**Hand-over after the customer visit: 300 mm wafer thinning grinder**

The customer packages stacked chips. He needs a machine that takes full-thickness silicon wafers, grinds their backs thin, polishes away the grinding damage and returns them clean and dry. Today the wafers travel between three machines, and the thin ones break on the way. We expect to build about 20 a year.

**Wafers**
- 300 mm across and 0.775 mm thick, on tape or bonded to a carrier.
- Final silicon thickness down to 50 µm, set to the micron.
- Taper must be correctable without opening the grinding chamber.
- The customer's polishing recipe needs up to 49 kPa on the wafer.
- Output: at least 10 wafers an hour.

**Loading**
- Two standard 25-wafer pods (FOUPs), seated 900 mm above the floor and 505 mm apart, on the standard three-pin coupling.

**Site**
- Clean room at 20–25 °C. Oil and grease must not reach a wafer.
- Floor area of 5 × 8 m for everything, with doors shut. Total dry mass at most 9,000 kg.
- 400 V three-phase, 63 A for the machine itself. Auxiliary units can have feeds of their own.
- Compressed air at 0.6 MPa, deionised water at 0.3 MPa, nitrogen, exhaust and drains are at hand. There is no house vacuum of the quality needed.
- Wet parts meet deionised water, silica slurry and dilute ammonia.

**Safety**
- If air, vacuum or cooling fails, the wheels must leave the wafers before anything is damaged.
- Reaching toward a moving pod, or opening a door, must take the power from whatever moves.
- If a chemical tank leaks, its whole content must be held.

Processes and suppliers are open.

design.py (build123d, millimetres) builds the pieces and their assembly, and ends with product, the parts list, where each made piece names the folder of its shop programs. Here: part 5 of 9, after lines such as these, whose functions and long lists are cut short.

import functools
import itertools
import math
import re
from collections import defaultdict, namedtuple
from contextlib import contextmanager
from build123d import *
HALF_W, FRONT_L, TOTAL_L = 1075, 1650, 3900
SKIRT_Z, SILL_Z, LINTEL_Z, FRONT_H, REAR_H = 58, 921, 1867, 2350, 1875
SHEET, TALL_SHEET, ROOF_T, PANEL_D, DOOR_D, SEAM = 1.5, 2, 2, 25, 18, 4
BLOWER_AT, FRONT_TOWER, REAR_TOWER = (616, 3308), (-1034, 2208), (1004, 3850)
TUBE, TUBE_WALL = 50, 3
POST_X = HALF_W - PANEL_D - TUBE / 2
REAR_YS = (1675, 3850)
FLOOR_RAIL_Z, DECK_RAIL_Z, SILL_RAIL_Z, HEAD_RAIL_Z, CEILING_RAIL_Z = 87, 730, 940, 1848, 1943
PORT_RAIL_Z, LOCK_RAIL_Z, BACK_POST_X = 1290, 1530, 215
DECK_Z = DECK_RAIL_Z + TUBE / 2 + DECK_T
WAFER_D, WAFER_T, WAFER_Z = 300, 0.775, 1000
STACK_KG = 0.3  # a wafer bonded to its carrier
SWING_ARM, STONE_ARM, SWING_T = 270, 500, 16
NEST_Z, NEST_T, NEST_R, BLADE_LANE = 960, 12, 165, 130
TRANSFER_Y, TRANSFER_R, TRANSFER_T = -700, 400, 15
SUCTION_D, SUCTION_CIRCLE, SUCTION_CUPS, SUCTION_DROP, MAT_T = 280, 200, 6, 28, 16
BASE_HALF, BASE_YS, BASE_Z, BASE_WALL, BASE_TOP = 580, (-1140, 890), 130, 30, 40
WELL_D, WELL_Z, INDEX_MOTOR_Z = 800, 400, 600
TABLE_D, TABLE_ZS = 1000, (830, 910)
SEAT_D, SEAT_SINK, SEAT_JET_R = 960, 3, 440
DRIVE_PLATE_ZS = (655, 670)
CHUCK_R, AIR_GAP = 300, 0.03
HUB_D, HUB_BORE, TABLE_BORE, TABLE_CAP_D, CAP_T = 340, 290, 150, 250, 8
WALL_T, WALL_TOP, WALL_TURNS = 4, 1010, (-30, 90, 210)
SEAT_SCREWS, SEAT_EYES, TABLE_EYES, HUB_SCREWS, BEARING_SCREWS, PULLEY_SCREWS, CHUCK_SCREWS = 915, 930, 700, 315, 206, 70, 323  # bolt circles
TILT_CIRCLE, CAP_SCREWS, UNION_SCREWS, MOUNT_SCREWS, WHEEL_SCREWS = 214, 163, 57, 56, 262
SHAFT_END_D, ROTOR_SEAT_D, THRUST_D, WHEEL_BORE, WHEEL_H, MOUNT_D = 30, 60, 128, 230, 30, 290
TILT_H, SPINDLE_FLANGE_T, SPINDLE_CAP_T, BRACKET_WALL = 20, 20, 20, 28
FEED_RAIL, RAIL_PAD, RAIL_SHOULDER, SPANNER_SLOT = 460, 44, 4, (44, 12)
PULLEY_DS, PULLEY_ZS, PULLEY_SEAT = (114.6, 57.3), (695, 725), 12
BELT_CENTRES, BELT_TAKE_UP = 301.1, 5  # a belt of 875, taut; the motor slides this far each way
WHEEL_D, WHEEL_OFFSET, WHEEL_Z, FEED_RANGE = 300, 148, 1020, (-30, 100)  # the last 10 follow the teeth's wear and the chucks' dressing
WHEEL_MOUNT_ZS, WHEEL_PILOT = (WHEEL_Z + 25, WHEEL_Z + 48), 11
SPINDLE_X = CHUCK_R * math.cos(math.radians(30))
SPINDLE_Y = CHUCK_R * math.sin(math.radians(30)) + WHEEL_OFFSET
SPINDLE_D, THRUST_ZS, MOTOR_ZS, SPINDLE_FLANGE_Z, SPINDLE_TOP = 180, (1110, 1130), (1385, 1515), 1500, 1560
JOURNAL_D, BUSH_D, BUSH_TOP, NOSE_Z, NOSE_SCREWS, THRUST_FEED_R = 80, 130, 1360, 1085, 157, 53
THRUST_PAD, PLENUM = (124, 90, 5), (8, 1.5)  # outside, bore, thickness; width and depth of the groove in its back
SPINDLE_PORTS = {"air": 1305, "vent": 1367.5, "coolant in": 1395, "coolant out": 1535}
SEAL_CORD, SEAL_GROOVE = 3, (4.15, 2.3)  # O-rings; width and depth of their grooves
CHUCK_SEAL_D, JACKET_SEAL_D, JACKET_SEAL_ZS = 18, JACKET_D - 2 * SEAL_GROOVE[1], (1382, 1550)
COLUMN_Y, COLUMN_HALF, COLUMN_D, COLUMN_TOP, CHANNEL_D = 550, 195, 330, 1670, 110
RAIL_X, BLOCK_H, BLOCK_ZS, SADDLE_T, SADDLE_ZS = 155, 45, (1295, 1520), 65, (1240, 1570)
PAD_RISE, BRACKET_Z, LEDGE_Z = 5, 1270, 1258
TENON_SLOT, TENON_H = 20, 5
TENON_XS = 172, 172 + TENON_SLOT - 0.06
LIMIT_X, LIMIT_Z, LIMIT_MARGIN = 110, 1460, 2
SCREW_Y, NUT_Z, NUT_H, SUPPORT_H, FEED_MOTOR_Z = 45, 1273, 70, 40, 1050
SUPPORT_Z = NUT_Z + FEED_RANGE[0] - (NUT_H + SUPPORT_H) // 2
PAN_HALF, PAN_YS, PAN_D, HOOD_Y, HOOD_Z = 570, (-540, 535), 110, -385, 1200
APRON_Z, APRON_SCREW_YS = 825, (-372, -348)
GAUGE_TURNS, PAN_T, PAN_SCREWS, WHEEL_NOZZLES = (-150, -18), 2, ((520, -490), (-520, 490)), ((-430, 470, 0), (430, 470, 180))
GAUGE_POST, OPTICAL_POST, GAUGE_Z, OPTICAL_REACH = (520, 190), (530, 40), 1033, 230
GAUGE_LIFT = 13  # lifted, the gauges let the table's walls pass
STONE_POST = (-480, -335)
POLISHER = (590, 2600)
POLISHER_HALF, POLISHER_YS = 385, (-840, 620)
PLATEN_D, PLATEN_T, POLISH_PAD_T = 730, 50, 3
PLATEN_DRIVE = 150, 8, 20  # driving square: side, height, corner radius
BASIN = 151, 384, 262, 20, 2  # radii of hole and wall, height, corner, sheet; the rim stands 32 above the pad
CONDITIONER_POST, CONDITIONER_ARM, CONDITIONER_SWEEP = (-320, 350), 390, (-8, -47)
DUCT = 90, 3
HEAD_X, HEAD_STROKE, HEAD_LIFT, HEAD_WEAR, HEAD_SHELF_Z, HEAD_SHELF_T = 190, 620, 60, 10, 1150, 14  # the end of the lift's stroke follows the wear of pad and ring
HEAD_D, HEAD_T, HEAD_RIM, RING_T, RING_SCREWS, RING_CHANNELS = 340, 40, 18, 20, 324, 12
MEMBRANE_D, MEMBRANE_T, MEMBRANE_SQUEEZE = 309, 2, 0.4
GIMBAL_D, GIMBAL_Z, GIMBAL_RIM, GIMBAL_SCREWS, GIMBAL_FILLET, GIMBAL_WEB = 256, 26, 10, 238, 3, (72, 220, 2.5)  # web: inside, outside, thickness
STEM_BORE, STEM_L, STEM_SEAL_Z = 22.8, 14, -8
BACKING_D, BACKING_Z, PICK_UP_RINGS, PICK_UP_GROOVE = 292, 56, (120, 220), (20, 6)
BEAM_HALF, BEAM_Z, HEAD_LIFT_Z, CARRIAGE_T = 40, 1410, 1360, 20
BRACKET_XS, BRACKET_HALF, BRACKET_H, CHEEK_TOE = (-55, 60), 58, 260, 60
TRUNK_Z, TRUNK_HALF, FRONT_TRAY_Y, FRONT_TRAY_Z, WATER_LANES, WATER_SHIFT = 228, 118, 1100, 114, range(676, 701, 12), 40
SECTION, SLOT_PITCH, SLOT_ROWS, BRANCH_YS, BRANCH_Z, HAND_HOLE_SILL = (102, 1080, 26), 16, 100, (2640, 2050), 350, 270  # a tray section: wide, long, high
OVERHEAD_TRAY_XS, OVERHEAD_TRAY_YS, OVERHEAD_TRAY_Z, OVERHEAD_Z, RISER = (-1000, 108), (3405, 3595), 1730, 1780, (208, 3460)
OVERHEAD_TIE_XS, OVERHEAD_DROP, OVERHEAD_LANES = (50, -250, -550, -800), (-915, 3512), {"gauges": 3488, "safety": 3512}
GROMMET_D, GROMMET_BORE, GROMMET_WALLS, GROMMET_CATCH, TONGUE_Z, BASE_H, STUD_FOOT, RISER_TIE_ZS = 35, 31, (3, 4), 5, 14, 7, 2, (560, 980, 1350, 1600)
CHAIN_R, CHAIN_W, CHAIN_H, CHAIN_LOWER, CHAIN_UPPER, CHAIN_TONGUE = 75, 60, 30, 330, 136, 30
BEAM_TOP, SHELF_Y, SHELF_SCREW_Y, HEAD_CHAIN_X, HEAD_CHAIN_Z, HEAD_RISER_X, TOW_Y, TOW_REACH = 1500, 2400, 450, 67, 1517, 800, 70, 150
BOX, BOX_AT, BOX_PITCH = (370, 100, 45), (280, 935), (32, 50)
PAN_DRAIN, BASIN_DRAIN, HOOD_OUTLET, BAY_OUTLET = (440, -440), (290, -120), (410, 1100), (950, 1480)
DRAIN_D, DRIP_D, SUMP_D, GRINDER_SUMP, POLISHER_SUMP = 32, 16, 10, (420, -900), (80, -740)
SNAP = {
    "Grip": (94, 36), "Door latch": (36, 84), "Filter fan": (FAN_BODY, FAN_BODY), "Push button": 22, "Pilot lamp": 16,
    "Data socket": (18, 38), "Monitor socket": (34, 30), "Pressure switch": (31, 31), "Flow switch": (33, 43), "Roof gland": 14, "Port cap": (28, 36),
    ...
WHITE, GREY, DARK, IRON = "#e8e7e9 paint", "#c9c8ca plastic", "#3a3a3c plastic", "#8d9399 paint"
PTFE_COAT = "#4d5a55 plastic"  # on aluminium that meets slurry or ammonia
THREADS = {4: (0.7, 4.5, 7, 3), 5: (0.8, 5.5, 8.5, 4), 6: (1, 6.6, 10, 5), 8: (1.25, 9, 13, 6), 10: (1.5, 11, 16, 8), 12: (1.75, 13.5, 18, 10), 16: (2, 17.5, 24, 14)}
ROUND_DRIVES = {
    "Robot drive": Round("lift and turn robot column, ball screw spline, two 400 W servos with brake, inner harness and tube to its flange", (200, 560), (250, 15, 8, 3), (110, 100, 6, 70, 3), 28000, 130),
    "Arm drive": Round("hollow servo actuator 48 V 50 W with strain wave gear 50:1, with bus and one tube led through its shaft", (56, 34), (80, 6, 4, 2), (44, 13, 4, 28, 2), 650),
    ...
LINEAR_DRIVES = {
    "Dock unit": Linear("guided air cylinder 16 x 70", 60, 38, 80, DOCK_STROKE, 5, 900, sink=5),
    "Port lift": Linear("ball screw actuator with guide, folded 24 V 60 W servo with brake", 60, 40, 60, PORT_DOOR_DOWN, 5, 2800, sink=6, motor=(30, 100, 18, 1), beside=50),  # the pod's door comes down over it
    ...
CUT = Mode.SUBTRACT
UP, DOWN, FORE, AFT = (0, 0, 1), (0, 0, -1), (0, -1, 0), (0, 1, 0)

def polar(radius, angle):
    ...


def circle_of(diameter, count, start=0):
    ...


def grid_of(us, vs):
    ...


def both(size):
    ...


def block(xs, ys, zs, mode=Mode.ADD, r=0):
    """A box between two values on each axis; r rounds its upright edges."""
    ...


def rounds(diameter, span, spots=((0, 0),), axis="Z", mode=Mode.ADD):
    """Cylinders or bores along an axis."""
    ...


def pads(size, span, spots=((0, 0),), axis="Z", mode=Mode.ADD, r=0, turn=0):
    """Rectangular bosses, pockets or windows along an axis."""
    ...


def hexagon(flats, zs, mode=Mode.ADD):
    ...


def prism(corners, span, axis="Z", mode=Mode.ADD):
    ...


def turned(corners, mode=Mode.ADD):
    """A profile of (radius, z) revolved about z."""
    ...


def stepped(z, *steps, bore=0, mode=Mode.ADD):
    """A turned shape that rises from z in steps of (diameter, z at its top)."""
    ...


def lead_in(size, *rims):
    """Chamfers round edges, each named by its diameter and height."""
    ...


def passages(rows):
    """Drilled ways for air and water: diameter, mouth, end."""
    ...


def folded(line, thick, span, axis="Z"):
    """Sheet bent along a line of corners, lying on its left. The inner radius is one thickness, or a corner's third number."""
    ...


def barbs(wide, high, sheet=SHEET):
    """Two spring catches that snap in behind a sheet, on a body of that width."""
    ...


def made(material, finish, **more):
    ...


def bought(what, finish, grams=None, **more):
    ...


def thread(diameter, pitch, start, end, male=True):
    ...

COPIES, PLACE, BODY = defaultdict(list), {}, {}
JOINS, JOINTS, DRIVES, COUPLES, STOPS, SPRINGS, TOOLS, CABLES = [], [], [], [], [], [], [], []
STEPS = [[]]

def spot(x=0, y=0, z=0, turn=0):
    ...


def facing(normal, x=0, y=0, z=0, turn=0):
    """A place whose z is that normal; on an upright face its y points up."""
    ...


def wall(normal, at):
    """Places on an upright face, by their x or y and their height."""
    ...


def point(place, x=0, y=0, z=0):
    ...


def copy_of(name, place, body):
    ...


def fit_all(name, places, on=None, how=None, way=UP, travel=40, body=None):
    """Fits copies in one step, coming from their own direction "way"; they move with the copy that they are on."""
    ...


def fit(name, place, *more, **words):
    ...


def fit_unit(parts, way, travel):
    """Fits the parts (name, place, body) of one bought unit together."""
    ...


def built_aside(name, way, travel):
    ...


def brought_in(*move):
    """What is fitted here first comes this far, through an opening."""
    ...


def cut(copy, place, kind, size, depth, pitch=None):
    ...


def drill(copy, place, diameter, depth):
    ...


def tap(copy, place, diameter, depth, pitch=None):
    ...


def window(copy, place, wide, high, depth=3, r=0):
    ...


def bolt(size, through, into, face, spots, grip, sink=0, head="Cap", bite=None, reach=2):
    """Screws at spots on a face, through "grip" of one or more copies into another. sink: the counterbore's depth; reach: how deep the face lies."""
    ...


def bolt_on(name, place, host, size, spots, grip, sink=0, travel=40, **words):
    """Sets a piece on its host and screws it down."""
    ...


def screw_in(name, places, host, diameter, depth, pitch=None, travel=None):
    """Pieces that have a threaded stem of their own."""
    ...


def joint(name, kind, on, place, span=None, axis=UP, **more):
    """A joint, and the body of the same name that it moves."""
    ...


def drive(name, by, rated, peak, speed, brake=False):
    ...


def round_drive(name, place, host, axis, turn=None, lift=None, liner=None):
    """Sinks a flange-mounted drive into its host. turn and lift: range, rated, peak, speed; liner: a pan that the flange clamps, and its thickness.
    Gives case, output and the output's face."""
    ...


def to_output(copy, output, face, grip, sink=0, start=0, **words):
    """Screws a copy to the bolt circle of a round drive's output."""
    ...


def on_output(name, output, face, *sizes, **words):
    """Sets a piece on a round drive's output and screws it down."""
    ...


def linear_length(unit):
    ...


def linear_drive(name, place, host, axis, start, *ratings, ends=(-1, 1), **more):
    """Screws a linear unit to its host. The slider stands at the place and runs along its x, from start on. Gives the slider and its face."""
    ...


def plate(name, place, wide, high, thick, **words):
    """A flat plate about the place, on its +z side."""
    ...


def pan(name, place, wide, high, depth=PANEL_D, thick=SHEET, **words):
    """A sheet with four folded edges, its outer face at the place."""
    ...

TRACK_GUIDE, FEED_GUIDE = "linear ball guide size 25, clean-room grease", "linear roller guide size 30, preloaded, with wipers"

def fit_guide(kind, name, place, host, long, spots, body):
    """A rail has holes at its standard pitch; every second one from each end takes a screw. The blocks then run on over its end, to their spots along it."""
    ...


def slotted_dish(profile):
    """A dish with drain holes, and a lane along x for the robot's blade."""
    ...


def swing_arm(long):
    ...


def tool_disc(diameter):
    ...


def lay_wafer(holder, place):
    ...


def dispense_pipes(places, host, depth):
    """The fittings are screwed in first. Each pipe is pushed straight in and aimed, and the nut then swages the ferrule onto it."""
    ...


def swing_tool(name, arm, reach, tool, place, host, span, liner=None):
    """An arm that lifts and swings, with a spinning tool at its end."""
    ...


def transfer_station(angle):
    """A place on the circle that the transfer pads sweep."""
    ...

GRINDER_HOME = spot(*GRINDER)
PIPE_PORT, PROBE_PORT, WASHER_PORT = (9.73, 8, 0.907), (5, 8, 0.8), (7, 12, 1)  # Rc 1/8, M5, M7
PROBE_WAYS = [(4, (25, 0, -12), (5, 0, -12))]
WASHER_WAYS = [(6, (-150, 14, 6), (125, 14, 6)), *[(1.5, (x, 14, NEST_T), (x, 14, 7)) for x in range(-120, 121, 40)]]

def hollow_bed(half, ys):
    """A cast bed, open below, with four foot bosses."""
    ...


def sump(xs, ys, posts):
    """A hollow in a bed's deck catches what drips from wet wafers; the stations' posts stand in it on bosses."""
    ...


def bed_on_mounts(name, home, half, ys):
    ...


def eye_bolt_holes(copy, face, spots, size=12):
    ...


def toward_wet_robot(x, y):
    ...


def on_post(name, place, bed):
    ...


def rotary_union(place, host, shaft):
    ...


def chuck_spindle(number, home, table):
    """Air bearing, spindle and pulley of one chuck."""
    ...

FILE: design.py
def chuck_motor(axis, place, carrier):
    """It slides in slots to tension the belt, and is locked by screws from below, into its gearbox's flange."""
    unit, grip = ROUND_DRIVES["Chuck motor"], DRIVE_PLATE_ZS[1] - DRIVE_PLATE_ZS[0]
    (diameter, long), (flange, thick, screw, count) = unit.case, unit.flange
    screws = [place * facing(DOWN, x, y, -grip) for x, y in circle_of((diameter + flange) / 2 + 5, count, 90)]
    window(carrier, place, diameter + 1 + 2 * BELT_TAKE_UP, diameter + 1, grip, diameter / 2)
    parts = fit_unit([("Chuck motor case", place, BODY[carrier]), ("Chuck motor output", place, axis)], UP, long + 5)
    for at in screws:
        window(carrier, at, THREADS[screw][1] + 2 * BELT_TAKE_UP, THREADS[screw][1], grip, screw / 2)
        tap(parts[0], at * Pos(0, 0, -grip), screw, thick)
    fit_all(f"Cap screw M{screw}x30", screws, carrier)
    joint(axis, "hinge", BODY[carrier], place)
    return *parts, place * Pos(0, 0, unit.output[1])


def index_table(base):
    home = GRINDER_HOME
    drill(base, home * Pos(0, 0, DECK_Z), SEAT_D, SEAT_SINK)
    seat = fit("Table seat", home, travel=130)
    eye_bolt_holes(seat, home * Pos(0, 0, TABLE_ZS[0] - AIR_GAP), circle_of(SEAT_EYES, 3))
    bolt(12, seat, base, home * Pos(0, 0, TABLE_ZS[0] - AIR_GAP), circle_of(SEAT_SCREWS, 4, 45), TABLE_ZS[0] - AIR_GAP - DECK_Z + SEAT_SINK, sink=33)
    _, output, face = round_drive("Index motor", home * Pos(0, 0, INDEX_MOTOR_Z), base, "index", ([-120, 120], 250, 600, 60))
    homes = [home * Rot(0, 0, turn) * spot(CHUCK_R, 0, 0, 120) for turn in (-90, 30, 150)]
    with built_aside("index table", UP, 480):
        table = fit("Index table", home, output)
        eye_bolt_holes(table, home * Pos(0, 0, TABLE_ZS[1]), circle_of(TABLE_EYES, 3, 90), 16)
        chucks = [chuck_spindle(number, place, table) for number, place in enumerate(homes, 1)]
        with built_aside("chuck drives", DOWN, 200):
            carrier = fit("Drive plate", home, output)
            hub = fit("Table hub", home, output)
            bolt(8, carrier, hub, home * facing(DOWN, z=DRIVE_PLATE_ZS[0]), circle_of(HUB_SCREWS, 3, 90), DRIVE_PLATE_ZS[1] - DRIVE_PLATE_ZS[0], sink=9)
            for number, (place, (_, pulley, _)) in enumerate(zip(homes, chucks), 1):
                case, shaft, nose = chuck_motor(f"chuck motor {number}", place * Pos(BELT_CENTRES, 0, DRIVE_PLATE_ZS[1]), carrier)
                pinion, web = fit("Motor pulley", nose * Pos(0, 0, -PULLEY_SEAT), shaft), PULLEY_ZS[1] - PULLEY_ZS[0] - PULLEY_SEAT
                bolt(8, pinion, shaft, nose * Pos(0, 0, web), [(0, 0)], web, sink=10)
                COUPLES.append({"follows": f"chuck motor {number}", "drive": f"chuck {number}", "between": [pinion, pulley], "belt": f"Chuck belt-{number}"})
                drive(f"chuck {number}", (case, shaft), 30, 85, 1800)
        bolt(8, table, hub, home * Pos(0, 0, TABLE_ZS[1]), circle_of(HUB_SCREWS, 3, 75), TABLE_ZS[1] - TABLE_ZS[0])
        for place, (spindle, _, _) in zip(homes, chucks):
            STEPS[-1].append({"put": [copy_of("Chuck belt", place, "index")], "in_place": "wound"})
            rotary_union(place * facing(DOWN, z=DRIVE_PLATE_ZS[0]), carrier, spindle)
    to_output(carrier, output, face, DRIVE_PLATE_ZS[1] - DRIVE_PLATE_ZS[0])
    with built_aside("table walls", UP, 120):
        cap = fit("Table cap", home * Pos(0, 0, TABLE_ZS[1]), table)
        for turn in WALL_TURNS:
            fit("Table wall", home * Rot(0, 0, turn), cap, "weld")
    bolt(8, cap, table, home * Pos(0, 0, TABLE_ZS[1] + CAP_T), circle_of((TABLE_BORE + TABLE_CAP_D) / 2, 3, 30), CAP_T)
    for _, _, porous in chucks[1:]:
        lay_wafer(porous, PLACE[porous])


def air_spindle(name, home, saddle):
    axis, under = name + " spindle", lambda z: home * facing(DOWN, z=z)
    bracket = fit("Spindle bracket", home, saddle)
    eye_bolt_holes(bracket, home * Pos(0, 0, SPINDLE_FLANGE_Z - TILT_H), grid_of(both(90), (90,)))
    spots = circle_of(TILT_CIRCLE, 3, 90)
    fit_all("Tilt actuator", [home * Pos(x, y, SPINDLE_FLANGE_Z - TILT_H) for x, y in spots], saddle)
    housing = fit("Spindle housing", home, saddle, travel=380)
    bolt(10, housing, bracket, home * Pos(0, 0, SPINDLE_FLANGE_Z + SPINDLE_FLANGE_T), spots, SPINDLE_FLANGE_T + TILT_H)
    bellows = fit("Spindle bellows", home * Pos(0, 0, HOOD_Z), housing, way=DOWN, travel=150)
    SPRINGS.append({"copy": bellows, "from": ["frame", point(home, z=HOOD_Z)], "to": [BODY[housing], point(home, z=BRACKET_Z)]})
    for port in ("air", "coolant in", "coolant out"):
        tap(housing, home * facing(FORE, 0, -SPINDLE_D / 2, SPINDLE_PORTS[port]), *PIPE_PORT)
    bush = fit("Air bush", home, housing, "glue", way=DOWN, travel=240)
    fit("Thrust pad", under(THRUST_ZS[1] + AIR_GAP + THRUST_PAD[2]), bush, "glue")
    with built_aside(name + " jacket", UP, 195):
        jacket = fit("Cooling jacket", home, housing, "press")
        for z, way in zip(JACKET_SEAL_ZS, (DOWN, UP)):
            fit("Jacket seal", home * Pos(0, 0, z), jacket, way=way, travel=20)
    shaft = fit("Spindle shaft", home, body=axis, way=DOWN, travel=440)
    with built_aside(name + " nose", DOWN, 80):
        nose = fit("Spindle nose", home, housing)
        fit("Thrust pad", home * Pos(0, 0, THRUST_ZS[0] - AIR_GAP - THRUST_PAD[2]), nose, "glue")
    bolt(6, nose, housing, under(NOSE_Z), circle_of(NOSE_SCREWS, 4, 45), THRUST_ZS[1] + AIR_GAP - NOSE_Z, sink=15)
    stator, rotor = fit_unit([("Spindle stator", home, BODY[housing]), ("Spindle rotor", home, axis)], UP, 190)
    JOINS.extend([[stator, jacket, "press"], [rotor, shaft, "press"]])
    cap = bolt_on("Spindle cap", home * Pos(0, 0, SPINDLE_TOP), housing, 6, circle_of(CAP_SCREWS, 3, 90), SPINDLE_CAP_T)
    rotary_union(home * Pos(0, 0, SPINDLE_TOP + SPINDLE_CAP_T), cap, shaft)
    mount = fit("Wheel mount", home, shaft, way=DOWN)
    bolt(8, mount, shaft, under(WHEEL_MOUNT_ZS[0]), circle_of(MOUNT_SCREWS, 3), WHEEL_MOUNT_ZS[1] - WHEEL_MOUNT_ZS[0], sink=5)
    wheel = fit(name.capitalize() + " wheel", home * Pos(0, 0, WHEEL_Z), shaft, way=DOWN)
    for hole in circle_of(WHEEL_SCREWS, 4):
        bolt(6, mount, wheel, home * Pos(0, 0, WHEEL_MOUNT_ZS[1]), [hole], WHEEL_MOUNT_ZS[1] - WHEEL_Z - WHEEL_H)
    joint(axis, "hinge", BODY[housing], home * Pos(0, 0, (THRUST_ZS[1] + BUSH_TOP) / 2))
    drive(axis, (stator, rotor), 17.5, 26, 18000)
    return bracket


def feed_slide(name, home):
    """Column, motor, ball screw, three guides and saddle."""
    axis, screw_axis = name + " feed", home * Pos(0, SCREW_Y)
    front = lambda x, y, z, turn=0: home * facing(FORE, x, y, z, turn)
    column = fit("Column", home)
    case, shaft, face = round_drive("Feed motor", screw_axis * Pos(0, 0, FEED_MOTOR_Z), column, name + " screw")
    coupling = fit("Feed coupling", face, shaft, "press")
    blocks, middle = [], COLUMN_TOP - FEED_RAIL / 2
    for x, y, zs in ((-RAIL_X, 0, BLOCK_ZS), (RAIL_X, 0, BLOCK_ZS), (0, CHANNEL_D, BLOCK_ZS[1:])):
        blocks += fit_guide(FEED_GUIDE, "Feed", front(x, y, middle, 90), column, FEED_RAIL, [z - middle for z in zs], axis)
    with brought_in(0, -CHANNEL_D - BLOCK_H, 0):
        screw, nut, support = fit_unit([("Feed screw", screw_axis, name + " screw"), ("Feed nut", screw_axis, axis), ("Screw bearing", screw_axis, "frame")], UP, 27)
    JOINS.append([screw, coupling, "press"])
    bolt(10, support, column, front(0, SCREW_Y - 30, SUPPORT_Z), grid_of(both(42), (0,)), CHANNEL_D - SCREW_Y + 30, sink=50)
    screw_in("Limit switch", [front(LIMIT_X, 0, LIMIT_Z)], column, 12, 32, 1)
    saddle = fit("Saddle", home, nut, way=FORE, travel=130)
    eye_bolt_holes(saddle, home * Pos(0, -BLOCK_H - 35, SADDLE_ZS[1]), grid_of(both(80), (0,)))
    for runner in blocks:
        x, y, z = point(home.inverse() * PLACE[runner])
        bolt(8, saddle, runner, front(x, -BLOCK_H - SADDLE_T, z), [(-20, -20), (20, 20)], SADDLE_T + y, sink=SADDLE_T + y - (90 if y else 20), bite=10)
    bolt(8, saddle, nut, front(0, -BLOCK_H - SADDLE_T, NUT_Z), grid_of(both(25), (0,)), SADDLE_T, sink=SADDLE_T - 20, bite=10)
    stop = plate("Feed stop", home * Pos(0, -22, COLUMN_TOP), 2 * COLUMN_HALF, 106, 12)
    bolt(8, stop, column, home * Pos(0, 16, COLUMN_TOP + 12), grid_of(both(115), (0,)), 12)
    joint(axis, "slide", "frame", front(0, 0, NUT_Z), list(FEED_RANGE), (0, 1, 0))
    drive(axis, (case, shaft), 2700, 8000, 4, True)
    COUPLES.append({"follows": name + " screw", "drive": axis, "ratio": -72, "between": [screw, nut], "unit": True})
    STOPS.extend([{"joint": axis, "at": FEED_RANGE[1], "between": [saddle, stop]}, {"joint": axis, "at": FEED_RANGE[0], "between": [nut, support]}])
    return column, saddle


def grinding_head(name, side, base):
    home = GRINDER_HOME * Pos(side * SPINDLE_X, COLUMN_Y)
    window(base, home * Pos(sum(TENON_XS) / 2, COLUMN_D / 2 + 10, DECK_Z), TENON_SLOT, COLUMN_D + 40, TENON_H + 1, 8)
    with built_aside(name + " column", AFT, 400):
        column, saddle = feed_slide(name, home)
    bolt(16, column, base, home * Pos(0, COLUMN_D / 2, DECK_Z + 40), grid_of(both(COLUMN_HALF + 20), both(120)), 40, bite=20)
    with built_aside(name + " spindle", FORE, 300):
        bracket = air_spindle(name, GRINDER_HOME * Pos(side * SPINDLE_X, SPINDLE_Y), saddle)
    bolt(12, bracket, saddle, home * facing(FORE, 0, -BLOCK_H - SADDLE_T - BRACKET_WALL, 1395), grid_of(both(160), both(55)), BRACKET_WALL)


def gauge_post(x, y, turn, base, tray):
    """Its shoulder clamps the pan to the bed."""
    place = GRINDER_HOME * spot(x, y, DECK_Z + PAN_T, turn)
    drill(tray, place, 17, PAN_T)
    return screw_in("Gauge post", [place], base, 16, 20 + PAN_T)[0], place * Pos(0, 0, GAUGE_Z - DECK_Z - PAN_T)


def gauges(base, tray):
    """One finger of each contact gauge comes down on the chuck's rim, the other on the wafer."""
    for name, side, turn in zip(("rough gauge", "fine gauge"), (1, -1), GAUGE_TURNS):
        post, top = gauge_post(side * GAUGE_POST[0], GAUGE_POST[1], turn, base, tray)
        pair = fit_unit([("Gauge head", top, "frame"), ("Gauge fingers", top, name)], UP, 30)
        bolt(8, pair[0], post, top * Pos(0, 0, 10), [(0, 0)], 10)
        joint(name, "slide", "frame", top, [-GAUGE_LIFT - 0.5, 0])
        drive(name, pair, 5, 6, 10)
    post, top = gauge_post(-OPTICAL_POST[0], OPTICAL_POST[1], 0, base, tray)
    with built_aside("optical gauge", UP, 30):
        arm = fit("Probe arm", top)
        holder = fit("Probe holder", top * Pos(OPTICAL_REACH, 0), body="optical gauge", way=DOWN, travel=60)
        _, rod, face = round_drive("Gauge cylinder", top * Pos(OPTICAL_REACH - 44, 0, 20), arm, "optical gauge", lift=([1 - GAUGE_LIFT, 0], 35, 45, 20))
        flange = fit("Probe flange", face * Pos(44, 0), rod)
        cut(flange, face * Pos(44, 0, 8), "seat", 24, 8, 1.5)
        bolt(4, flange, rod, face * Pos(0, 0, 8), [(0, 0)], 8)
        tap(holder, PLACE[holder] * Pos(0, 0, 50), 16, 13, 1)
        tap(holder, PLACE[holder] * facing((1, 0, 0), *PROBE_WAYS[0][1]), *PROBE_PORT)
        fit("Optical probe", PLACE[holder], holder, travel=65)
    bolt(8, arm, post, top * Pos(0, 0, 20), [(0, 0)], 20, sink=10)


def transfer_stations(base):
    _, output, face = round_drive("Transfer drive", GRINDER_HOME * Pos(0, TRANSFER_Y, DECK_Z), base, "transfer arm", ([-180, 180], 30, 80, 120), ([-33, 20], 600, 1500, 100))
    on_post("Centring nest", toward_wet_robot(*transfer_station(-45)), base)
    for angle in (0, 180):
        washer = on_post("Pad washer", spot(*transfer_station(angle), turn=angle), base)
        tap(washer, PLACE[washer] * facing((-1, 0, 0), *WASHER_WAYS[0][1]), *WASHER_PORT)
    return output, face


def transfer_arm(output, face):
    with built_aside("transfer arm", UP, 60):
        arm = fit("Transfer arm", face, output)
        for angle in (0, -90, 180):
            place = face * spot(*polar(TRANSFER_R, angle), 0, angle)
            pad = fit("Transfer pad", place, arm, way=DOWN)
            bolt(8, arm, pad, place * Pos(0, 0, TRANSFER_T), [(0, 0)], TRANSFER_T)
            mat = fit("Suction mat", place * Pos(0, 0, -SUCTION_DROP), pad, "glue", way=DOWN)
    to_output(arm, output, face, TRANSFER_T, start=90)
    TOOLS.append({"on": mat, "at": point(place, z=-SUCTION_DROP - MAT_T), "payload_kg": STACK_KG})


def grinder():
    home = GRINDER_HOME
    base = bed_on_mounts("Grinder base", home, BASE_HALF, BASE_YS)
    tray = pan("Drain pan", home * facing(DOWN, 0, sum(PAN_YS) / 2, DECK_Z), 2 * PAN_HALF, PAN_YS[1] - PAN_YS[0], PAN_D, PAN_T, way=DOWN)
    floor = home * Pos(0, 0, DECK_Z + PAN_T)
    drill(tray, floor, SEAT_D + 0.2, PAN_T)
    for copy in (tray, base):
        drill(copy, floor * Pos(*PAN_DRAIN), DRAIN_D, BASE_TOP + PAN_T)
    bolt(6, tray, base, floor, PAN_SCREWS, PAN_T, head="Button")
    index_table(base)
    JOINS.append([tray, "Table seat-1", "glue"])  # a bead of sealant keeps the water out of the well
    for x, y, _ in WHEEL_NOZZLES:
        drill(tray, floor * Pos(x, y), 13, PAN_T)
    dispense_pipes([floor * spot(x, y, 0, turn) for x, y, turn in WHEEL_NOZZLES], base, 18 + PAN_T)
    hoods = [fit("Rear hood", home, travel=360)]
    for name, side in (("rough", 1), ("fine", -1)):
        grinding_head(name, side, base)
    gauges(base, tray)
    swing_tool("stone", "Stone arm", STONE_ARM, "Cleaning stone", home * spot(*STONE_POST, DECK_Z, 29), base, [-25, 0], (tray, PAN_T))
    apron = fit("Hood apron", home, travel=200)
    for side in both(1):
        bolt(4, tray, apron, home * facing((side, 0, 0), side * PAN_HALF, 0, APRON_Z + 13), [(side * y, 0) for y in APRON_SCREW_YS], PAN_T, head="Button")
    hoods.append(fit("Front hood", home, way=FORE, travel=700))
    for side in both(1):
        for hood, y in zip(hoods, (420, 130)):
            bolt(4, hood, tray, home * facing((side, 0, 0), side * (PAN_HALF + 2), y, 865), [(0, 0)], 2, head="Button")
    drill(hoods[0], home * facing((1, 0, 0), PAN_HALF + 2, *HOOD_OUTLET), 76, 2)
    return base


# ======== Polisher

POLISHER_HOME = spot(*POLISHER)
HEAD_WAYS = [(4, *[(x, 0, BACKING_Z - PICK_UP_GROOVE[1] - 0.5) for x in (BACKING_D / 2, 0)])]


@made("cast iron GJL-300", IRON)
def make_polisher_base():
    with BuildPart() as part:
        hollow_bed(POLISHER_HALF, POLISHER_YS)
        sump(both(POLISHER_HALF - 20), (POLISHER_YS[0] + 40, 170 - HEAD_STROKE), grid_of(both(HEAD_X), (-HEAD_STROKE,)))
        pads((2 * POLISHER_HALF - BASE_WALL, 24), (BASE_Z, DECK_Z - 1), [(0, -300), (0, 300)])
        pads((340, 300), both(POLISHER_HALF), [(-560, 420), (0, 420)], "X", CUT, r=50)
        pads((300, 160), POLISHER_YS, [(0, 270)], "Y", CUT, r=50)
        rounds(60, both(POLISHER_HALF), [(POLISHER_YS[0] + 120, 660), (POLISHER_YS[1] - 120, 660)], "X", CUT)
    return part.part


def platen_disc():
    with BuildPart() as part:
        turned([(0, 0), (120, 0), (PLATEN_D / 2, PLATEN_T - 25), (PLATEN_D / 2, PLATEN_T), (0, PLATEN_T)])
    return part.part


@made("stainless steel 316", "stainless steel")
def make_platen():
    """A square on the motor drives it; its screws lie inside the wafer's track."""
    side, deep, corner = PLATEN_DRIVE
    with BuildPart() as part:
        add(platen_disc())
        pads((side, side), (0, deep), mode=CUT, r=corner)
    return part.part


@bought("grooved polyurethane polishing pad 730 mm, self-adhesive", "#d9c9a0 plastic", 900, material="rubber PU")
def make_polishing_pad():
    with BuildPart() as part:
        rounds(PLATEN_D, (0, POLISH_PAD_T))
    return part.part


@made("stainless steel 316", "stainless steel")
def make_slurry_basin():
    hole, outer, high, corner, thick = BASIN
    with BuildPart() as part:
        turned([(hole, 0), (outer, 0, corner + thick), (outer, high), (outer - thick, high), (outer - thick, thick, corner), (hole, thick)])
    return part.part

@made("cast iron GJL-300", IRON)
def make_polisher_column():
    top, tip = BEAM_Z + 90, -HEAD_STROKE - 130
    with BuildPart() as part:
        block(both(150), (420, POLISHER_YS[1]), (DECK_Z, DECK_Z + 30), r=12)
        block(both(90), (430, 610), (DECK_Z, top), r=15)
        prism([(tip, BEAM_Z - 80), (200, BEAM_Z - 90, 150), (440, BEAM_Z - 230), (440, top), (tip, top)], both(BEAM_HALF - PAD_RISE), "X")
        pads((linear_length(LINEAR_DRIVES["Head traverse"]) + 10, 150), both(BEAM_HALF), [(-HEAD_STROKE / 2, BEAM_Z)], "X", r=5)
        block(both(68), (452, 588), (DECK_Z, top - 22), CUT, r=10)
        pads((40, 120), (tip, 610), [(0, BEAM_Z + 4)], "Y", CUT, r=12)
        prism([(150, BEAM_Z - 30), (425, BEAM_Z - 190, 12), (425, BEAM_Z - 30)], both(20), "X", CUT)
        rounds(70, both(BEAM_HALF), [(220, BEAM_Z + 4), (370, BEAM_Z - 105)], "X", CUT)  # sling and core holes
    return part.part


@made("aluminium 6061-T6", "aluminium")
def make_head_bracket():
    """Back, shelf and two deep cheeks in one piece; the motor stands between the cheeks."""
    (back, tip), inside = BRACKET_XS, BRACKET_HALF - HEAD_SHELF_T
    with BuildPart() as part:
        prism([(back, 0), (tip, 0), (tip, CHEEK_TOE), (back + 2 * HEAD_SHELF_T, BRACKET_H), (back, BRACKET_H)], both(BRACKET_HALF), "Y")
        prism([(-inside, BRACKET_H), (-inside, HEAD_SHELF_T, 10), (inside, HEAD_SHELF_T, 10), (inside, BRACKET_H)], (back + HEAD_SHELF_T, tip), "X", CUT)
    return part.part


def gimbal_blank():
    pilot = ROUND_DRIVES["Head motor"].output[0] + 0.06
    with BuildPart() as part:
        stepped(-4, (GIMBAL_WEB[0], GIMBAL_Z - GIMBAL_RIM), (GIMBAL_D - 0.1, GIMBAL_Z), bore=25)
        rounds(pilot, (-4, 0), mode=CUT)
        lead_in(1, (pilot, -4), (GIMBAL_D, GIMBAL_Z), (25, GIMBAL_Z))
    return part.part


@made("stainless steel 17-4PH", "stainless steel")
def make_head_gimbal():
    """A diaphragm that carries thrust and torque, and lets the carrier tilt to lie flat on the pad."""
    (inside, outside, thick), rim = GIMBAL_WEB, GIMBAL_Z - GIMBAL_RIM
    with BuildPart() as part:
        add(gimbal_blank())
        turned([(inside / 2, rim), (inside / 2, GIMBAL_Z - thick, GIMBAL_FILLET), (outside / 2, GIMBAL_Z - thick, GIMBAL_FILLET), (outside / 2, rim)], CUT)
    return part.part


@made("aluminium 6061-T6", PTFE_COAT)
def make_carrier_head():
    """Its stem is sealed in the motor's shaft. Air presses the membrane on the wafer; vacuum draws it into two ring grooves, where it holds
    the wafer as a suction cup does. One pressure zone"""
    (wide, deep), rim, stem, floor = PICK_UP_GROOVE, HEAD_T - HEAD_RIM, STEM_BORE - 0.4, GIMBAL_Z + 3
    with BuildPart() as part:
        stepped(rim, (HEAD_D, HEAD_T), (BACKING_D, BACKING_Z), bore=8)
        stepped(rim, (GIMBAL_D, GIMBAL_Z), (GIMBAL_WEB[1], floor), mode=CUT)
        stepped(-STEM_L, (stem, STEM_SEAL_Z - SEAL_GROOVE[0] / 2), (CHUCK_SEAL_D, STEM_SEAL_Z + SEAL_GROOVE[0] / 2), (stem, floor), bore=8)
        for diameter in PICK_UP_RINGS:
            stepped(BACKING_Z - deep, (diameter + wide, BACKING_Z), bore=diameter - wide, mode=CUT)
        lead_in(1, (stem, -STEM_L), (BACKING_D, BACKING_Z), *[(diameter + side, BACKING_Z) for diameter, side in grid_of(PICK_UP_RINGS, both(wide))])
        passages(HEAD_WAYS)
    return part.part


@made("PEEK", "#c9b48f plastic")
def make_retaining_ring():
    """It keeps the wafer under the head, and clamps the membrane's flange. Both wear, and come off with its screws."""
    sole = HEAD_T + RING_T
    with BuildPart() as part:
        stepped(HEAD_T, (HEAD_D, sole), bore=WAFER_D + 1)  # wafer pocket 300
        rounds(MEMBRANE_D + 2, (HEAD_T, HEAD_T + MEMBRANE_T - MEMBRANE_SQUEEZE), mode=CUT)
        for turn in range(0, 180, 360 // RING_CHANNELS):
            pads((HEAD_D + 5, 3), (sole - 3, sole), mode=CUT, turn=turn)
    return part.part


@bought("silicone carrier membrane 300 mm", "#30343a plastic", 220, material="silicone")
def make_head_membrane():
    face = HEAD_T + RING_T - 1
    with BuildPart() as part:
        stepped(HEAD_T, (MEMBRANE_D, HEAD_T + MEMBRANE_T), (WAFER_D, face))
        rounds(WAFER_D - 2 * MEMBRANE_T, (HEAD_T, face - MEMBRANE_T), mode=CUT)
    return part.part


@bought("diamond conditioning disc 100 mm on M8 stem", "steel", 420, threads=thread(8, 1.25, 0, -12))
def make_conditioning_disc():
    return tool_disc(100)


@made("aluminium 6061-T6", PTFE_COAT)
def make_conditioner_arm():
    """It sweeps between the two heads, and on to the inner edge of the wafers' track while the second is at its rest."""
    return swing_arm(CONDITIONER_ARM)


@bought("PVC mist separator 5 m3/min with drain", "#7d8084 plastic", 6000, material="PVC")
def make_mist_separator():
    with BuildPart() as part:
        block(both(150), (0, 180), (400, 740), r=8)
        block(both(180), (0, 8), (640, 700))
        rounds(102, (740, 780), [(0, BLOWER_AT[1] - POLISHER[1] - POLISHER_YS[1])])
        rounds(90.2, (750, 780), [(0, BLOWER_AT[1] - POLISHER[1] - POLISHER_YS[1])], mode=CUT)
        rounds(76, (-170, -140), [(100, 560)], "X")
    return part.part


@made("PVC", "#7d8084 plastic")
def make_exhaust_duct():
    with BuildPart() as part:
        stepped(750, (DUCT[0], REAR_H - ROOF_T), bore=DUCT[0] - 2 * DUCT[1])
    return part.part


def polishing_head(number, side, column):
    """Traverse, lift and spindle of one carrier head; the first stands over the pad, the second over its rest."""
    name, (y, turn) = f"head {number}", (0, 0) if side > 0 else (-HEAD_STROKE, 180)
    slider, face = linear_drive("Head traverse", POLISHER_HOME * facing((side, 0, 0), side * BEAM_HALF, y, BEAM_Z, turn), column, name + " traverse", -HEAD_STROKE - y, 1400, 4000, 250)
    face *= Rot(0, 0, turn)
    carriage = plate("Head carriage", face * Pos(0, -65), 140, 270, CARRIAGE_T, on=slider)
    bolt(8, carriage, slider, face * Pos(0, 0, CARRIAGE_T), grid_of(both(59), both(55)), CARRIAGE_T, bite=10)
    # The lift presses with a set force: 3460 N for 49 kPa on the wafer, and up to 1000 N more on the ring.
    slider, face = linear_drive("Head lift", face * spot(0, HEAD_LIFT_Z - BEAM_Z, CARRIAGE_T, 90), carriage, name + " lift", -HEAD_LIFT, 5400, 10000, 100, True)
    home = POLISHER_HOME * spot(side * HEAD_X, y, HEAD_SHELF_Z, turn)
    with built_aside(name, (side, 0, 0), 80):
        bracket = fit("Head bracket", home, slider)
        _, output, nose = round_drive("Head motor", home * facing(DOWN, turn=-90), bracket, name, (None, 40, 110, 720))
        drill(output, nose, STEM_BORE, STEM_L + 4)
        gimbal = on_output("Head gimbal", output, nose, GIMBAL_Z, 7)
        with built_aside(name + " carrier", DOWN, 50):
            head = fit("Carrier head", nose, gimbal)
            fit("Chuck seal", nose * Pos(0, 0, STEM_SEAL_Z), head, way=DOWN, travel=20)
            fit("Head membrane", nose, head)
            ring = fit("Retaining ring", nose, head)
            bolt(6, head, ring, nose * facing(DOWN, z=HEAD_T - HEAD_RIM), circle_of(RING_SCREWS, RING_CHANNELS, 180 / RING_CHANNELS), HEAD_RIM)
        bolt(6, gimbal, head, nose * facing(DOWN, z=GIMBAL_Z - GIMBAL_RIM), circle_of(GIMBAL_SCREWS, 4, 45), GIMBAL_RIM)
    bolt(8, bracket, slider, face * Pos(0, 0, HEAD_SHELF_T), grid_of(both(36), both(32)), HEAD_SHELF_T, bite=10)
    head_chain(number, POLISHER_HOME * spot(0, y, 0, turn), carriage)


def polisher():
    home, deck = POLISHER_HOME, POLISHER_HOME * Pos(0, 0, DECK_Z)
    base = bed_on_mounts("Polisher base", home, POLISHER_HALF, POLISHER_YS)
    basin = fit("Slurry basin", deck, base)
    for copy in (basin, base):
        drill(copy, deck * Pos(*BASIN_DRAIN, BASIN[4]), DRAIN_D, BASE_TOP + BASIN[4])
    _, output, face = round_drive("Platen motor", deck, base, "platen", (None, 400, 900, 720), liner=(basin, BASIN[4]))
    platen, web = fit("Platen", face * Pos(0, 0, -PLATEN_DRIVE[1]), output), PLATEN_T - PLATEN_DRIVE[1]
    to_output(platen, output, face, web, sink=22)
    eye_bolt_holes(platen, face * Pos(0, 0, web), [(0, 0)])
    fit("Polishing pad", face * Pos(0, 0, web), platen, "glue")
    for x in both(HEAD_X):
        on_post("Wafer rest", toward_wet_robot(*point(home, x, -HEAD_STROKE)[:2]), base)
    dispense_pipes([deck * spot(x, -420, 0, 90) for x in both(25)], base, 18)  # slurry and pad rinse
    outer, inner = CONDITIONER_SWEEP
    swing_tool("conditioner", "Conditioner arm", CONDITIONER_ARM, "Conditioning disc", deck * spot(*CONDITIONER_POST, 0, outer), base, [inner - outer, 0])
    column = fit("Polisher column", home)
    bolt(16, column, base, deck * Pos(0, 520, 30), grid_of(both(122), both(60)), 30, bite=20)
    chain_shelves(column)
    for number, side in ((1, 1), (2, -1)):
        polishing_head(number, side, column)
    place = spot(BLOWER_AT[0], POLISHER[1] + POLISHER_YS[1])
    separator = fit("Mist separator", place, way=AFT)
    bolt(8, separator, base, place * facing(AFT, 0, 8, 670), grid_of(both(166), (0,)), 8)
    fit("Exhaust duct", spot(*BLOWER_AT), separator, "glue")


@made("PVDF", "#efe9d8 plastic")
def make_wafer_rest():
    """The head meets a wafer on it at the very end of the lift's stroke, and so can't crush it."""
    ledge = WAFER_Z - HEAD_WEAR - NEST_Z
    return slotted_dish([(0, 0), (145, 0), (145, ledge), (125, ledge), (125, NEST_T, 3), (0, NEST_T)])


# ======== Electrics

ELECTRICS_Y, ELECTRICS_XS, ELECTRICS_ZS = 3600, (BACK_POST_X + TUBE / 2, POST_X - TUBE / 2), (180, 1780)
ELECTRICS = wall(AFT, ELECTRICS_Y)
RAIL_H, BOARD, PLATE_SCREW_ZS, PANEL_X = 7.5, (160, 100, 1.6), (300, 1560), sum(ELECTRICS_XS) / 2
DRIVE_ROW_Z, ISOLATOR_X, ISOLATOR_SHAFT, HANDLE_BODY_L = 1400, 910, 6, 30
POLE_PITCH, RAIL_L = 18, 320
MODULES = {"Isolator": (70, 90, 85), "Breakers": (270, 90, 75), "Contactor": (55, 115, 130), "Power supply": (70, 130, 125), "Safety relay": (45, 100, 115),  # wide, high, deep
           "Controller": (320, 100, 90), "Terminals": (320, 60, 70), "Servo supply": (48, 124, 125), "Piezo amplifier": (40, 110, 115), "Inverter": (170, 280, 190), "Servo rack": (340, 300, 210)}
# Rails by their middle, with their modules and where these stand; the drives by height and places
PANEL_ROWS = {(802, 1140): (("Breakers", 810),), (802, DRIVE_ROW_Z): (("Contactor", 838), ("Contactor", 778), ("Isolator", ISOLATOR_X), ("Power supply", 706)),
              (455, 940): (("Servo supply", 320), ("Breakers", 485)), (788, 940): (("Terminals", 788),),
              (788, 1645): (("Board carrier", 830),), (455, 1645): (("Piezo amplifier", 315), ("Safety relay", 365), ("Controller", 560))}
PANEL_DRIVES = {"Inverter": (1340, (375, 555)), "Servo rack": (620, (449, 791))}
UPRIGHT_XS, UPRIGHT_DUCT, LEVEL_DUCT, DUCT_FOOT_Z, CONTROL_DUCT_ZS = (262, 978), (32, 120), (40, 80), 480, (1540, 1750)  # ducts: wide, deep
DUCT_STARTS = {**dict.fromkeys((835, 1042, *CONTROL_DUCT_ZS), UPRIGHT_XS[0]), 1260: 655}  # each level duct's height and left end
FINGER_GAP, FINGER_XS = 6, range(295, 946, 25)
DUCT_RIVETS = grid_of((700, 870), DUCT_STARTS) + grid_of((320,), (835, 1042))
MAINS_AMPS, MAINS_AT, MAINS_GLAND_Z = 48, (945, 3690), ELECTRICS_ZS[0] - 10


@made("galvanised steel DX51D", "zinc steel")
def make_mounting_plate():
    (left, right), mouth = ELECTRICS_XS, REAR_YS[1] + 15
    with BuildPart() as part:
        folded([(left, mouth), (left, ELECTRICS_Y - 2.5), (right, ELECTRICS_Y - 2.5), (right, mouth)], 2.5, ELECTRICS_ZS)
        pads((640, 120), (ELECTRICS_Y - 3, ELECTRICS_Y), [(PANEL_X, 288)], "Y", CUT, r=20)  # the looms pass to the tray
        (x, y), low = MAINS_AT, MAINS_GLAND_Z - 2.5
        folded([(ELECTRICS_Y - 2.5, ELECTRICS_ZS[0]), (ELECTRICS_Y - 2.5, low), (y + 40, low)], 2.5, (x - 40, x + 40), "X")  # for the mains gland
    return part.part


@bought("DIN rail 35 x 7.5, 320 long", "zinc steel", 105, material="galvanised steel DX51D")
def make_mounting_rail():
    with BuildPart() as part:
        half = [(13.5, 0), (13.5, 6.5), (17.5, 6.5), (17.5, RAIL_H), (12.5, RAIL_H), (12.5, 1)]
        prism(half + [(-y, z) for y, z in half[::-1]], both(RAIL_L / 2), "X")
    return part.part


def mount_rail(place, host):
    return bolt_on("Mounting rail", place, host, 5, grid_of(both(RAIL_L / 2 - 15), (0,)), 1, head="Button", reach=6)


def clip_on(name, place, rails, **words):
    """A module, on each rail that lies under it."""
    module, reach = fit(name, place, rails[0], **words), (RAIL_L + (BOARD[0] if name == "Board carrier" else MODULES[name][0])) / 2
    offsets = {rail: point(PLACE[rail].inverse() * place) for rail in rails}
    JOINS.extend([module, rail, "snap"] for rail, (along, up, _) in offsets.items() if abs(along) < reach and abs(up) < 1)
    return module


def rail_foot(wide):
    """Two spring hooks that catch the lips of a 35 mm rail."""
    for side in both(1):
        prism([(side * y, z) for y, z in ((17.6, 0), (17.6, -1), (16.9, -1), (17.9, -4), (19.5, -4), (19.5, 0))], both(wide / 2 - 2), "X")


def rail_module(wide, high, deep):
    """A housing with a row of terminal screws above and below its front."""
    poles = wide // POLE_PITCH
    with BuildPart() as part:
        pads((wide, high), (0, deep - 18))
        pads((wide, high / 2), (deep - 18, deep))
        pads((8, 8), (deep - 24, deep - 18), grid_of([POLE_PITCH * (k - (poles - 1) / 2) for k in range(poles)], both(3 * high / 8)), mode=CUT)
        rail_foot(wide)
    return part.part


@bought("main isolator 400 V 63 A, three-pole, with twin clamps, terminal shrouds and 6 mm square shaft", "#c0281e plastic", 410)
def make_isolator():
    switch = rail_module(*MODULES["Isolator"])
    with BuildPart() as part:
        add(switch)
        pads((ISOLATOR_SHAFT, ISOLATOR_SHAFT), (MODULES["Isolator"][2], TOTAL_L - DOOR_D - ELECTRICS_Y - RAIL_H))
    return part.part


@bought("snap-in door-coupling isolator handle for three padlocks, with door interlock", "#c0281e plastic", 90)
def make_isolator_handle():
    """It takes the shaft as the door shuts, and lets the door open only when off. Drawn as one piece"""
    body, socket = SNAP["Isolator handle"], ISOLATOR_SHAFT + 1.2
    with BuildPart() as part:
        stepped(-HANDLE_BODY_L, (body, 0), (54, 14))
        pads((66, 66), (0, 5), r=6)
        pads((60, 14), (14, 34), r=4)
        rounds(8, both(7), grid_of((-18, 0, 18), (24,)), "Y", CUT)
        pads((socket, socket), (-HANDLE_BODY_L, 2 - DOOR_D), mode=CUT)
        barbs(body, 3)
    return part.part


@bought("circuit breakers 400 V on a comb busbar, five three-pole, 6 to 25 A", GREY, 1900)
def make_breakers():
    return rail_module(*MODULES["Breakers"])


@bought("safety contactor 400 V 65 A, coil 24 V", DARK, 1000)
def make_contactor():
    return rail_module(*MODULES["Contactor"])


@bought("power supply 400 V to 24 V 20 A, with a second output fused at 4 A", "aluminium", 1300)
def make_power_supply():
    return rail_module(*MODULES["Power supply"])


@bought("power supply 400 V to 48 V 10 A", "aluminium", 900)
def make_servo_supply():
    return rail_module(*MODULES["Servo supply"])


@bought("piezo amplifier 24 V 30 W, six channels of 150 V", GREY, 450)
def make_piezo_amplifier():
    return rail_module(*MODULES["Piezo amplifier"])


@bought("safety relay 24 V, two channels", "#dcd010 plastic", 250)
def make_safety_relay():
    return rail_module(*MODULES["Safety relay"])


@bought("motion controller 24 V 40 W with fieldbus, gauge and interferometer cards, and 128 inputs and outputs", GREY, 1800)
def make_controller():
    return rail_module(*MODULES["Controller"])


@bought("terminal strip: 16 mm2 feed-through, earth, and double-deck fuse terminals", "#9a9a9c plastic", 1100)
def make_terminals():
    return rail_module(*MODULES["Terminals"])


@bought("rail-mounted board carrier 160 x 100", "#2f7d46 plastic", 90)
def make_board_carrier():
    with BuildPart() as part:
        pads((166, 106), (0, 18))
        pads((156, 96), (3, 18), mode=CUT)
        pads((160.4, 100.4), (12, 18), mode=CUT)
        pads((140, 106), (12, 18), mode=CUT)  # the wires leave over the long edges
        pads((8, 12), (3, 12), grid_of((-68, -20, 20, 68), both(43)))  # they back the board beside its terminals
        for side in both(1):
            prism([(side * 80.5, 13.6), (side * 79.5, 13.6), (side * 80.5, 17)], both(20), "Y")
        rail_foot(100)
    return part.part


@made("FR4", "#1d6b3a plastic")
def make_interlock_board():
    """Air, vacuum and coolant switches each hold a relay. If one drops, the controller loses its enable and lifts the wheels."""
    with BuildPart() as part:
        pads(BOARD[:2], (0, BOARD[2]))
    return part.part


def wall_module(wide, high, deep):
    with BuildPart() as part:
        pads((wide, high + 36), (0, 3))
        pads((wide, high), (3, deep), r=4)
        pads((wide - 30, 4), (deep - 3, deep), [(0, high / 2 - 20 - 10 * k) for k in range(5)], mode=CUT)
    return part.part


@bought("spindle inverter 400 V 7.5 kW with fan and safe torque off", DARK, 4500)
def make_inverter():
    return wall_module(*MODULES["Inverter"])


@bought("multi-axis servo drive 400 V, twelve axes, with safe torque off", "#55575b plastic", 14000)
def make_servo_rack():
    return wall_module(*MODULES["Servo rack"])


@bought("slotted wiring ducts 40 x 80 and 32 x 120 with covers and rivets, cut to length", "#8b8f93 plastic", 3400, material="PVC")
def make_wiring_ducts():
    """Control wires rise in the left duct and power in the right. The set is drawn as one piece"""
    (left, right), (wide, deep), (high, low) = UPRIGHT_XS, UPRIGHT_DUCT, LEVEL_DUCT
    with BuildPart() as part:
        for inset, mode in ((0, Mode.ADD), (2, CUT)):
            for x in UPRIGHT_XS:
                block((x - wide / 2 + inset, x + wide / 2 - inset), (inset, deep - inset), (DUCT_FOOT_Z, max(DUCT_STARTS) + high / 2 - inset), mode)
            for z, start in DUCT_STARTS.items():
                block((start + inset, right), (inset, low - inset), (z - high / 2 + inset, z + high / 2 - inset), mode)
        for z, start in DUCT_STARTS.items():
            pads((FINGER_GAP, low - 14), (z - high / 2, z + high / 2), [(x, low / 2 + 1) for x in FINGER_XS if x > start + 10], mode=CUT)
            for x, inward in ((left, 1), (right, -1))[start > left :]:  # the corners are eased for thick cables
                block(sorted((x + inward * (wide / 2 - 2), x + inward * wide)), (8, low - 6), (z - high, z + high * (z < max(DUCT_STARTS))), CUT)
        for x, z in DUCT_RIVETS:
            with BuildPart(mode=Mode.PRIVATE) as rivet:
                pads((6, 4), (-9, 0))
                barbs(6, 2, 2.5)
            add(facing(AFT, x, 0, z) * rivet.part)
    return part.part


def electrics(frame):
    with brought_in(0, 0, REAR_H), built_aside("electrics", FORE, 65):
        back = fit("Mounting plate", spot())
        rails = [mount_rail(ELECTRICS(*middle), back) for middle in PANEL_ROWS]
        for (_, z), modules in PANEL_ROWS.items():
            for name, x in modules:
                module = clip_on(name, ELECTRICS(x, z) * Pos(0, 0, RAIL_H), rails)
                if name == "Board carrier":
                    fit("Interlock board", PLACE[module] * Pos(0, 0, 12), module, "snap")
        for name, (z, xs) in PANEL_DRIVES.items():
            for x in xs:
                bolt_on(name, ELECTRICS(x, z), back, 5, grid_of((0,), both(MODULES[name][1] / 2 + 10)), 3, head="Button")
        fit("Wiring ducts", spot(0, ELECTRICS_Y), back, "snap", way=AFT, travel=220)
        for x, z in DUCT_RIVETS:
            window(back, ELECTRICS(x, z), 6.4, 6)
        screw_in("Mains gland", [spot(*MAINS_AT, MAINS_GLAND_Z)], back, 40, 2.5, 1.5)
    for x, side in zip(ELECTRICS_XS, (1, -1)):
        frame.bolt(6, back, facing((side, 0, 0), x + 2.5 * side, REAR_YS[1]), grid_of((0,), PLATE_SCREW_ZS), 2.5, head="Button", reach=TUBE)
    return back


# ======== Holders of the wiring


@bought("cable tie base 24 x 24, bonded with structural acrylic adhesive", "black plastic", 3, material="PA66")
def make_tie_base():
    """A cable tie passes under its bridge, across the cable."""
    with BuildPart() as part:
        pads((20, 16), (0, BASE_H), r=2)
        pads((6, 16), (2, BASE_H - 2), mode=CUT)
        pads((24, 24), (0, 2), r=3)
    return part.part


@bought("modular fieldbus station IP67, 24 V and 48 V, with fused M12 ports, network switch and USB server", GREY, 2400)
def make_junction_box():
    long, wide, high = BOX
    with BuildPart() as part:
        pads((long + 40, wide), (0, 6), r=6)
        pads((long, wide), (6, high), r=6)
    return part.part


@bought("weld-on earth stud M6 with bare contact face, lock washer and nut", "copper", 12, material="mild steel S235")
def make_earth_stud():
    with BuildPart() as part:
        stepped(0, (14, STUD_FOOT), (6, 20))
        hexagon(10, (STUD_FOOT + 2, STUD_FOOT + 7))
    return part.part


@bought("cable gland M40 with strain relief, for 19 to 28 mm", GREY, 70, material="PA66", threads=thread(40, 1.5, 0, -10))
def make_mains_gland():
    with BuildPart() as part:
        stepped(-10, (40, 0), (44, 34), bore=MAINS_CABLE.d)
        hexagon(46, (0, 6))
        rounds(MAINS_CABLE.d, (0, 6), mode=CUT)
    return part.part


def tie_slots(half, ys, z):
    """Rows of slots across a tray's floor, at each full hundred along it."""
    count = int((half - 8) // SLOT_PITCH)
    rows = [y for y in range(-4000, 4000, SLOT_ROWS) if ys[0] + 12 < y < ys[1] - 12]
    pads((4, 8), (z - 2, z), grid_of([SLOT_PITCH * k for k in range(-count, count + 1)], rows), mode=CUT)


def trough(half, ys, z, high):
    folded([(-half, z + high), (-half, z - 2), (half, z - 2), (half, z + high)], 2, ys, "Y")


@made("galvanised steel DX51D", "zinc steel")
def make_cable_tray():
    foot, leg, end, low = REAR_YS[0] - 20, REAR_YS[0] + 22, ELECTRICS_Y - 2.5, FLOOR_RAIL_Z + TUBE / 2
    with BuildPart() as part:
        folded([(end, TRUNK_Z - 30), (end, TRUNK_Z), (leg, TRUNK_Z), (leg, low + 2), (foot, low + 2)], 2, both(TRUNK_HALF - 6), "X")
        trough(TRUNK_HALF, (leg + 10, end - 170), TRUNK_Z, 50)
        tie_slots(TRUNK_HALF, (leg, end), TRUNK_Z)
    return part.part


@made("stainless steel 304", "stainless steel")
def make_tray_section():
    """Three lie side by side in the front module, one of them for liquids; two guide the heads' chains, and one the track's."""
    wide, long, high = SECTION
    with BuildPart() as part:
        trough(wide / 2, both(long / 2), 2, high)
        tie_slots(wide / 2, both(long / 2), 2)
    return part.part


@made("steel DC01", WHITE)
def make_overhead_tray():
    """It carries the spindles' and gauges' lines over the columns. One end is welded to a door post, and a strap to the back roof rail."""
    (near, far), rail, (left, right) = OVERHEAD_TRAY_YS, REAR_YS[1] - TUBE / 2, OVERHEAD_TRAY_XS
    floor = OVERHEAD_TRAY_Z - 2, OVERHEAD_TRAY_Z
    with BuildPart() as part:
        folded([(near, OVERHEAD_TRAY_Z + 25), (near, OVERHEAD_TRAY_Z - 2), (far, OVERHEAD_TRAY_Z - 2), (far, HEAD_RAIL_Z), (rail, HEAD_RAIL_Z)], 2, (left, right), "X")
        block((left - 20, right - 80), (far + 25, rail + 20), (HEAD_RAIL_Z, HEAD_RAIL_Z + 2), CUT, r=10)
        pads((8, 4), floor, grid_of(OVERHEAD_TIE_XS, range(near + 15, far - 10, SLOT_PITCH)), mode=CUT)
        pads((110, 110), floor, [OVERHEAD_DROP], mode=CUT, r=15)
    return part.part


@made("stainless steel 304", "stainless steel")
def make_tow_arm():
    """On the edge of a head's carriage; it reaches round the tray to the chain's moving end."""
    top, inside = HEAD_CHAIN_Z + 2 * CHAIN_R - 9, HEAD_CHAIN_X - 22
    with BuildPart() as part:
        folded([(-TOW_Y, BEAM_Z - 10), (-TOW_Y, top - 3), (-TOW_Y - 50, top - 3)], 3, (inside, TOW_REACH), "X")
        for reach, zs in ((BEAM_HALF + 46, (BEAM_Z - 20, BEAM_TOP)), (SECTION[0] + 4, (BEAM_TOP - 12, top - 30))):
            block((inside, reach), (-TOW_Y - 3, -TOW_Y), zs, CUT)
        pads((4, 8), (top - 6, top), [(HEAD_CHAIN_X + side, -TOW_Y - 30) for side in both(12)], mode=CUT)
    return part.part
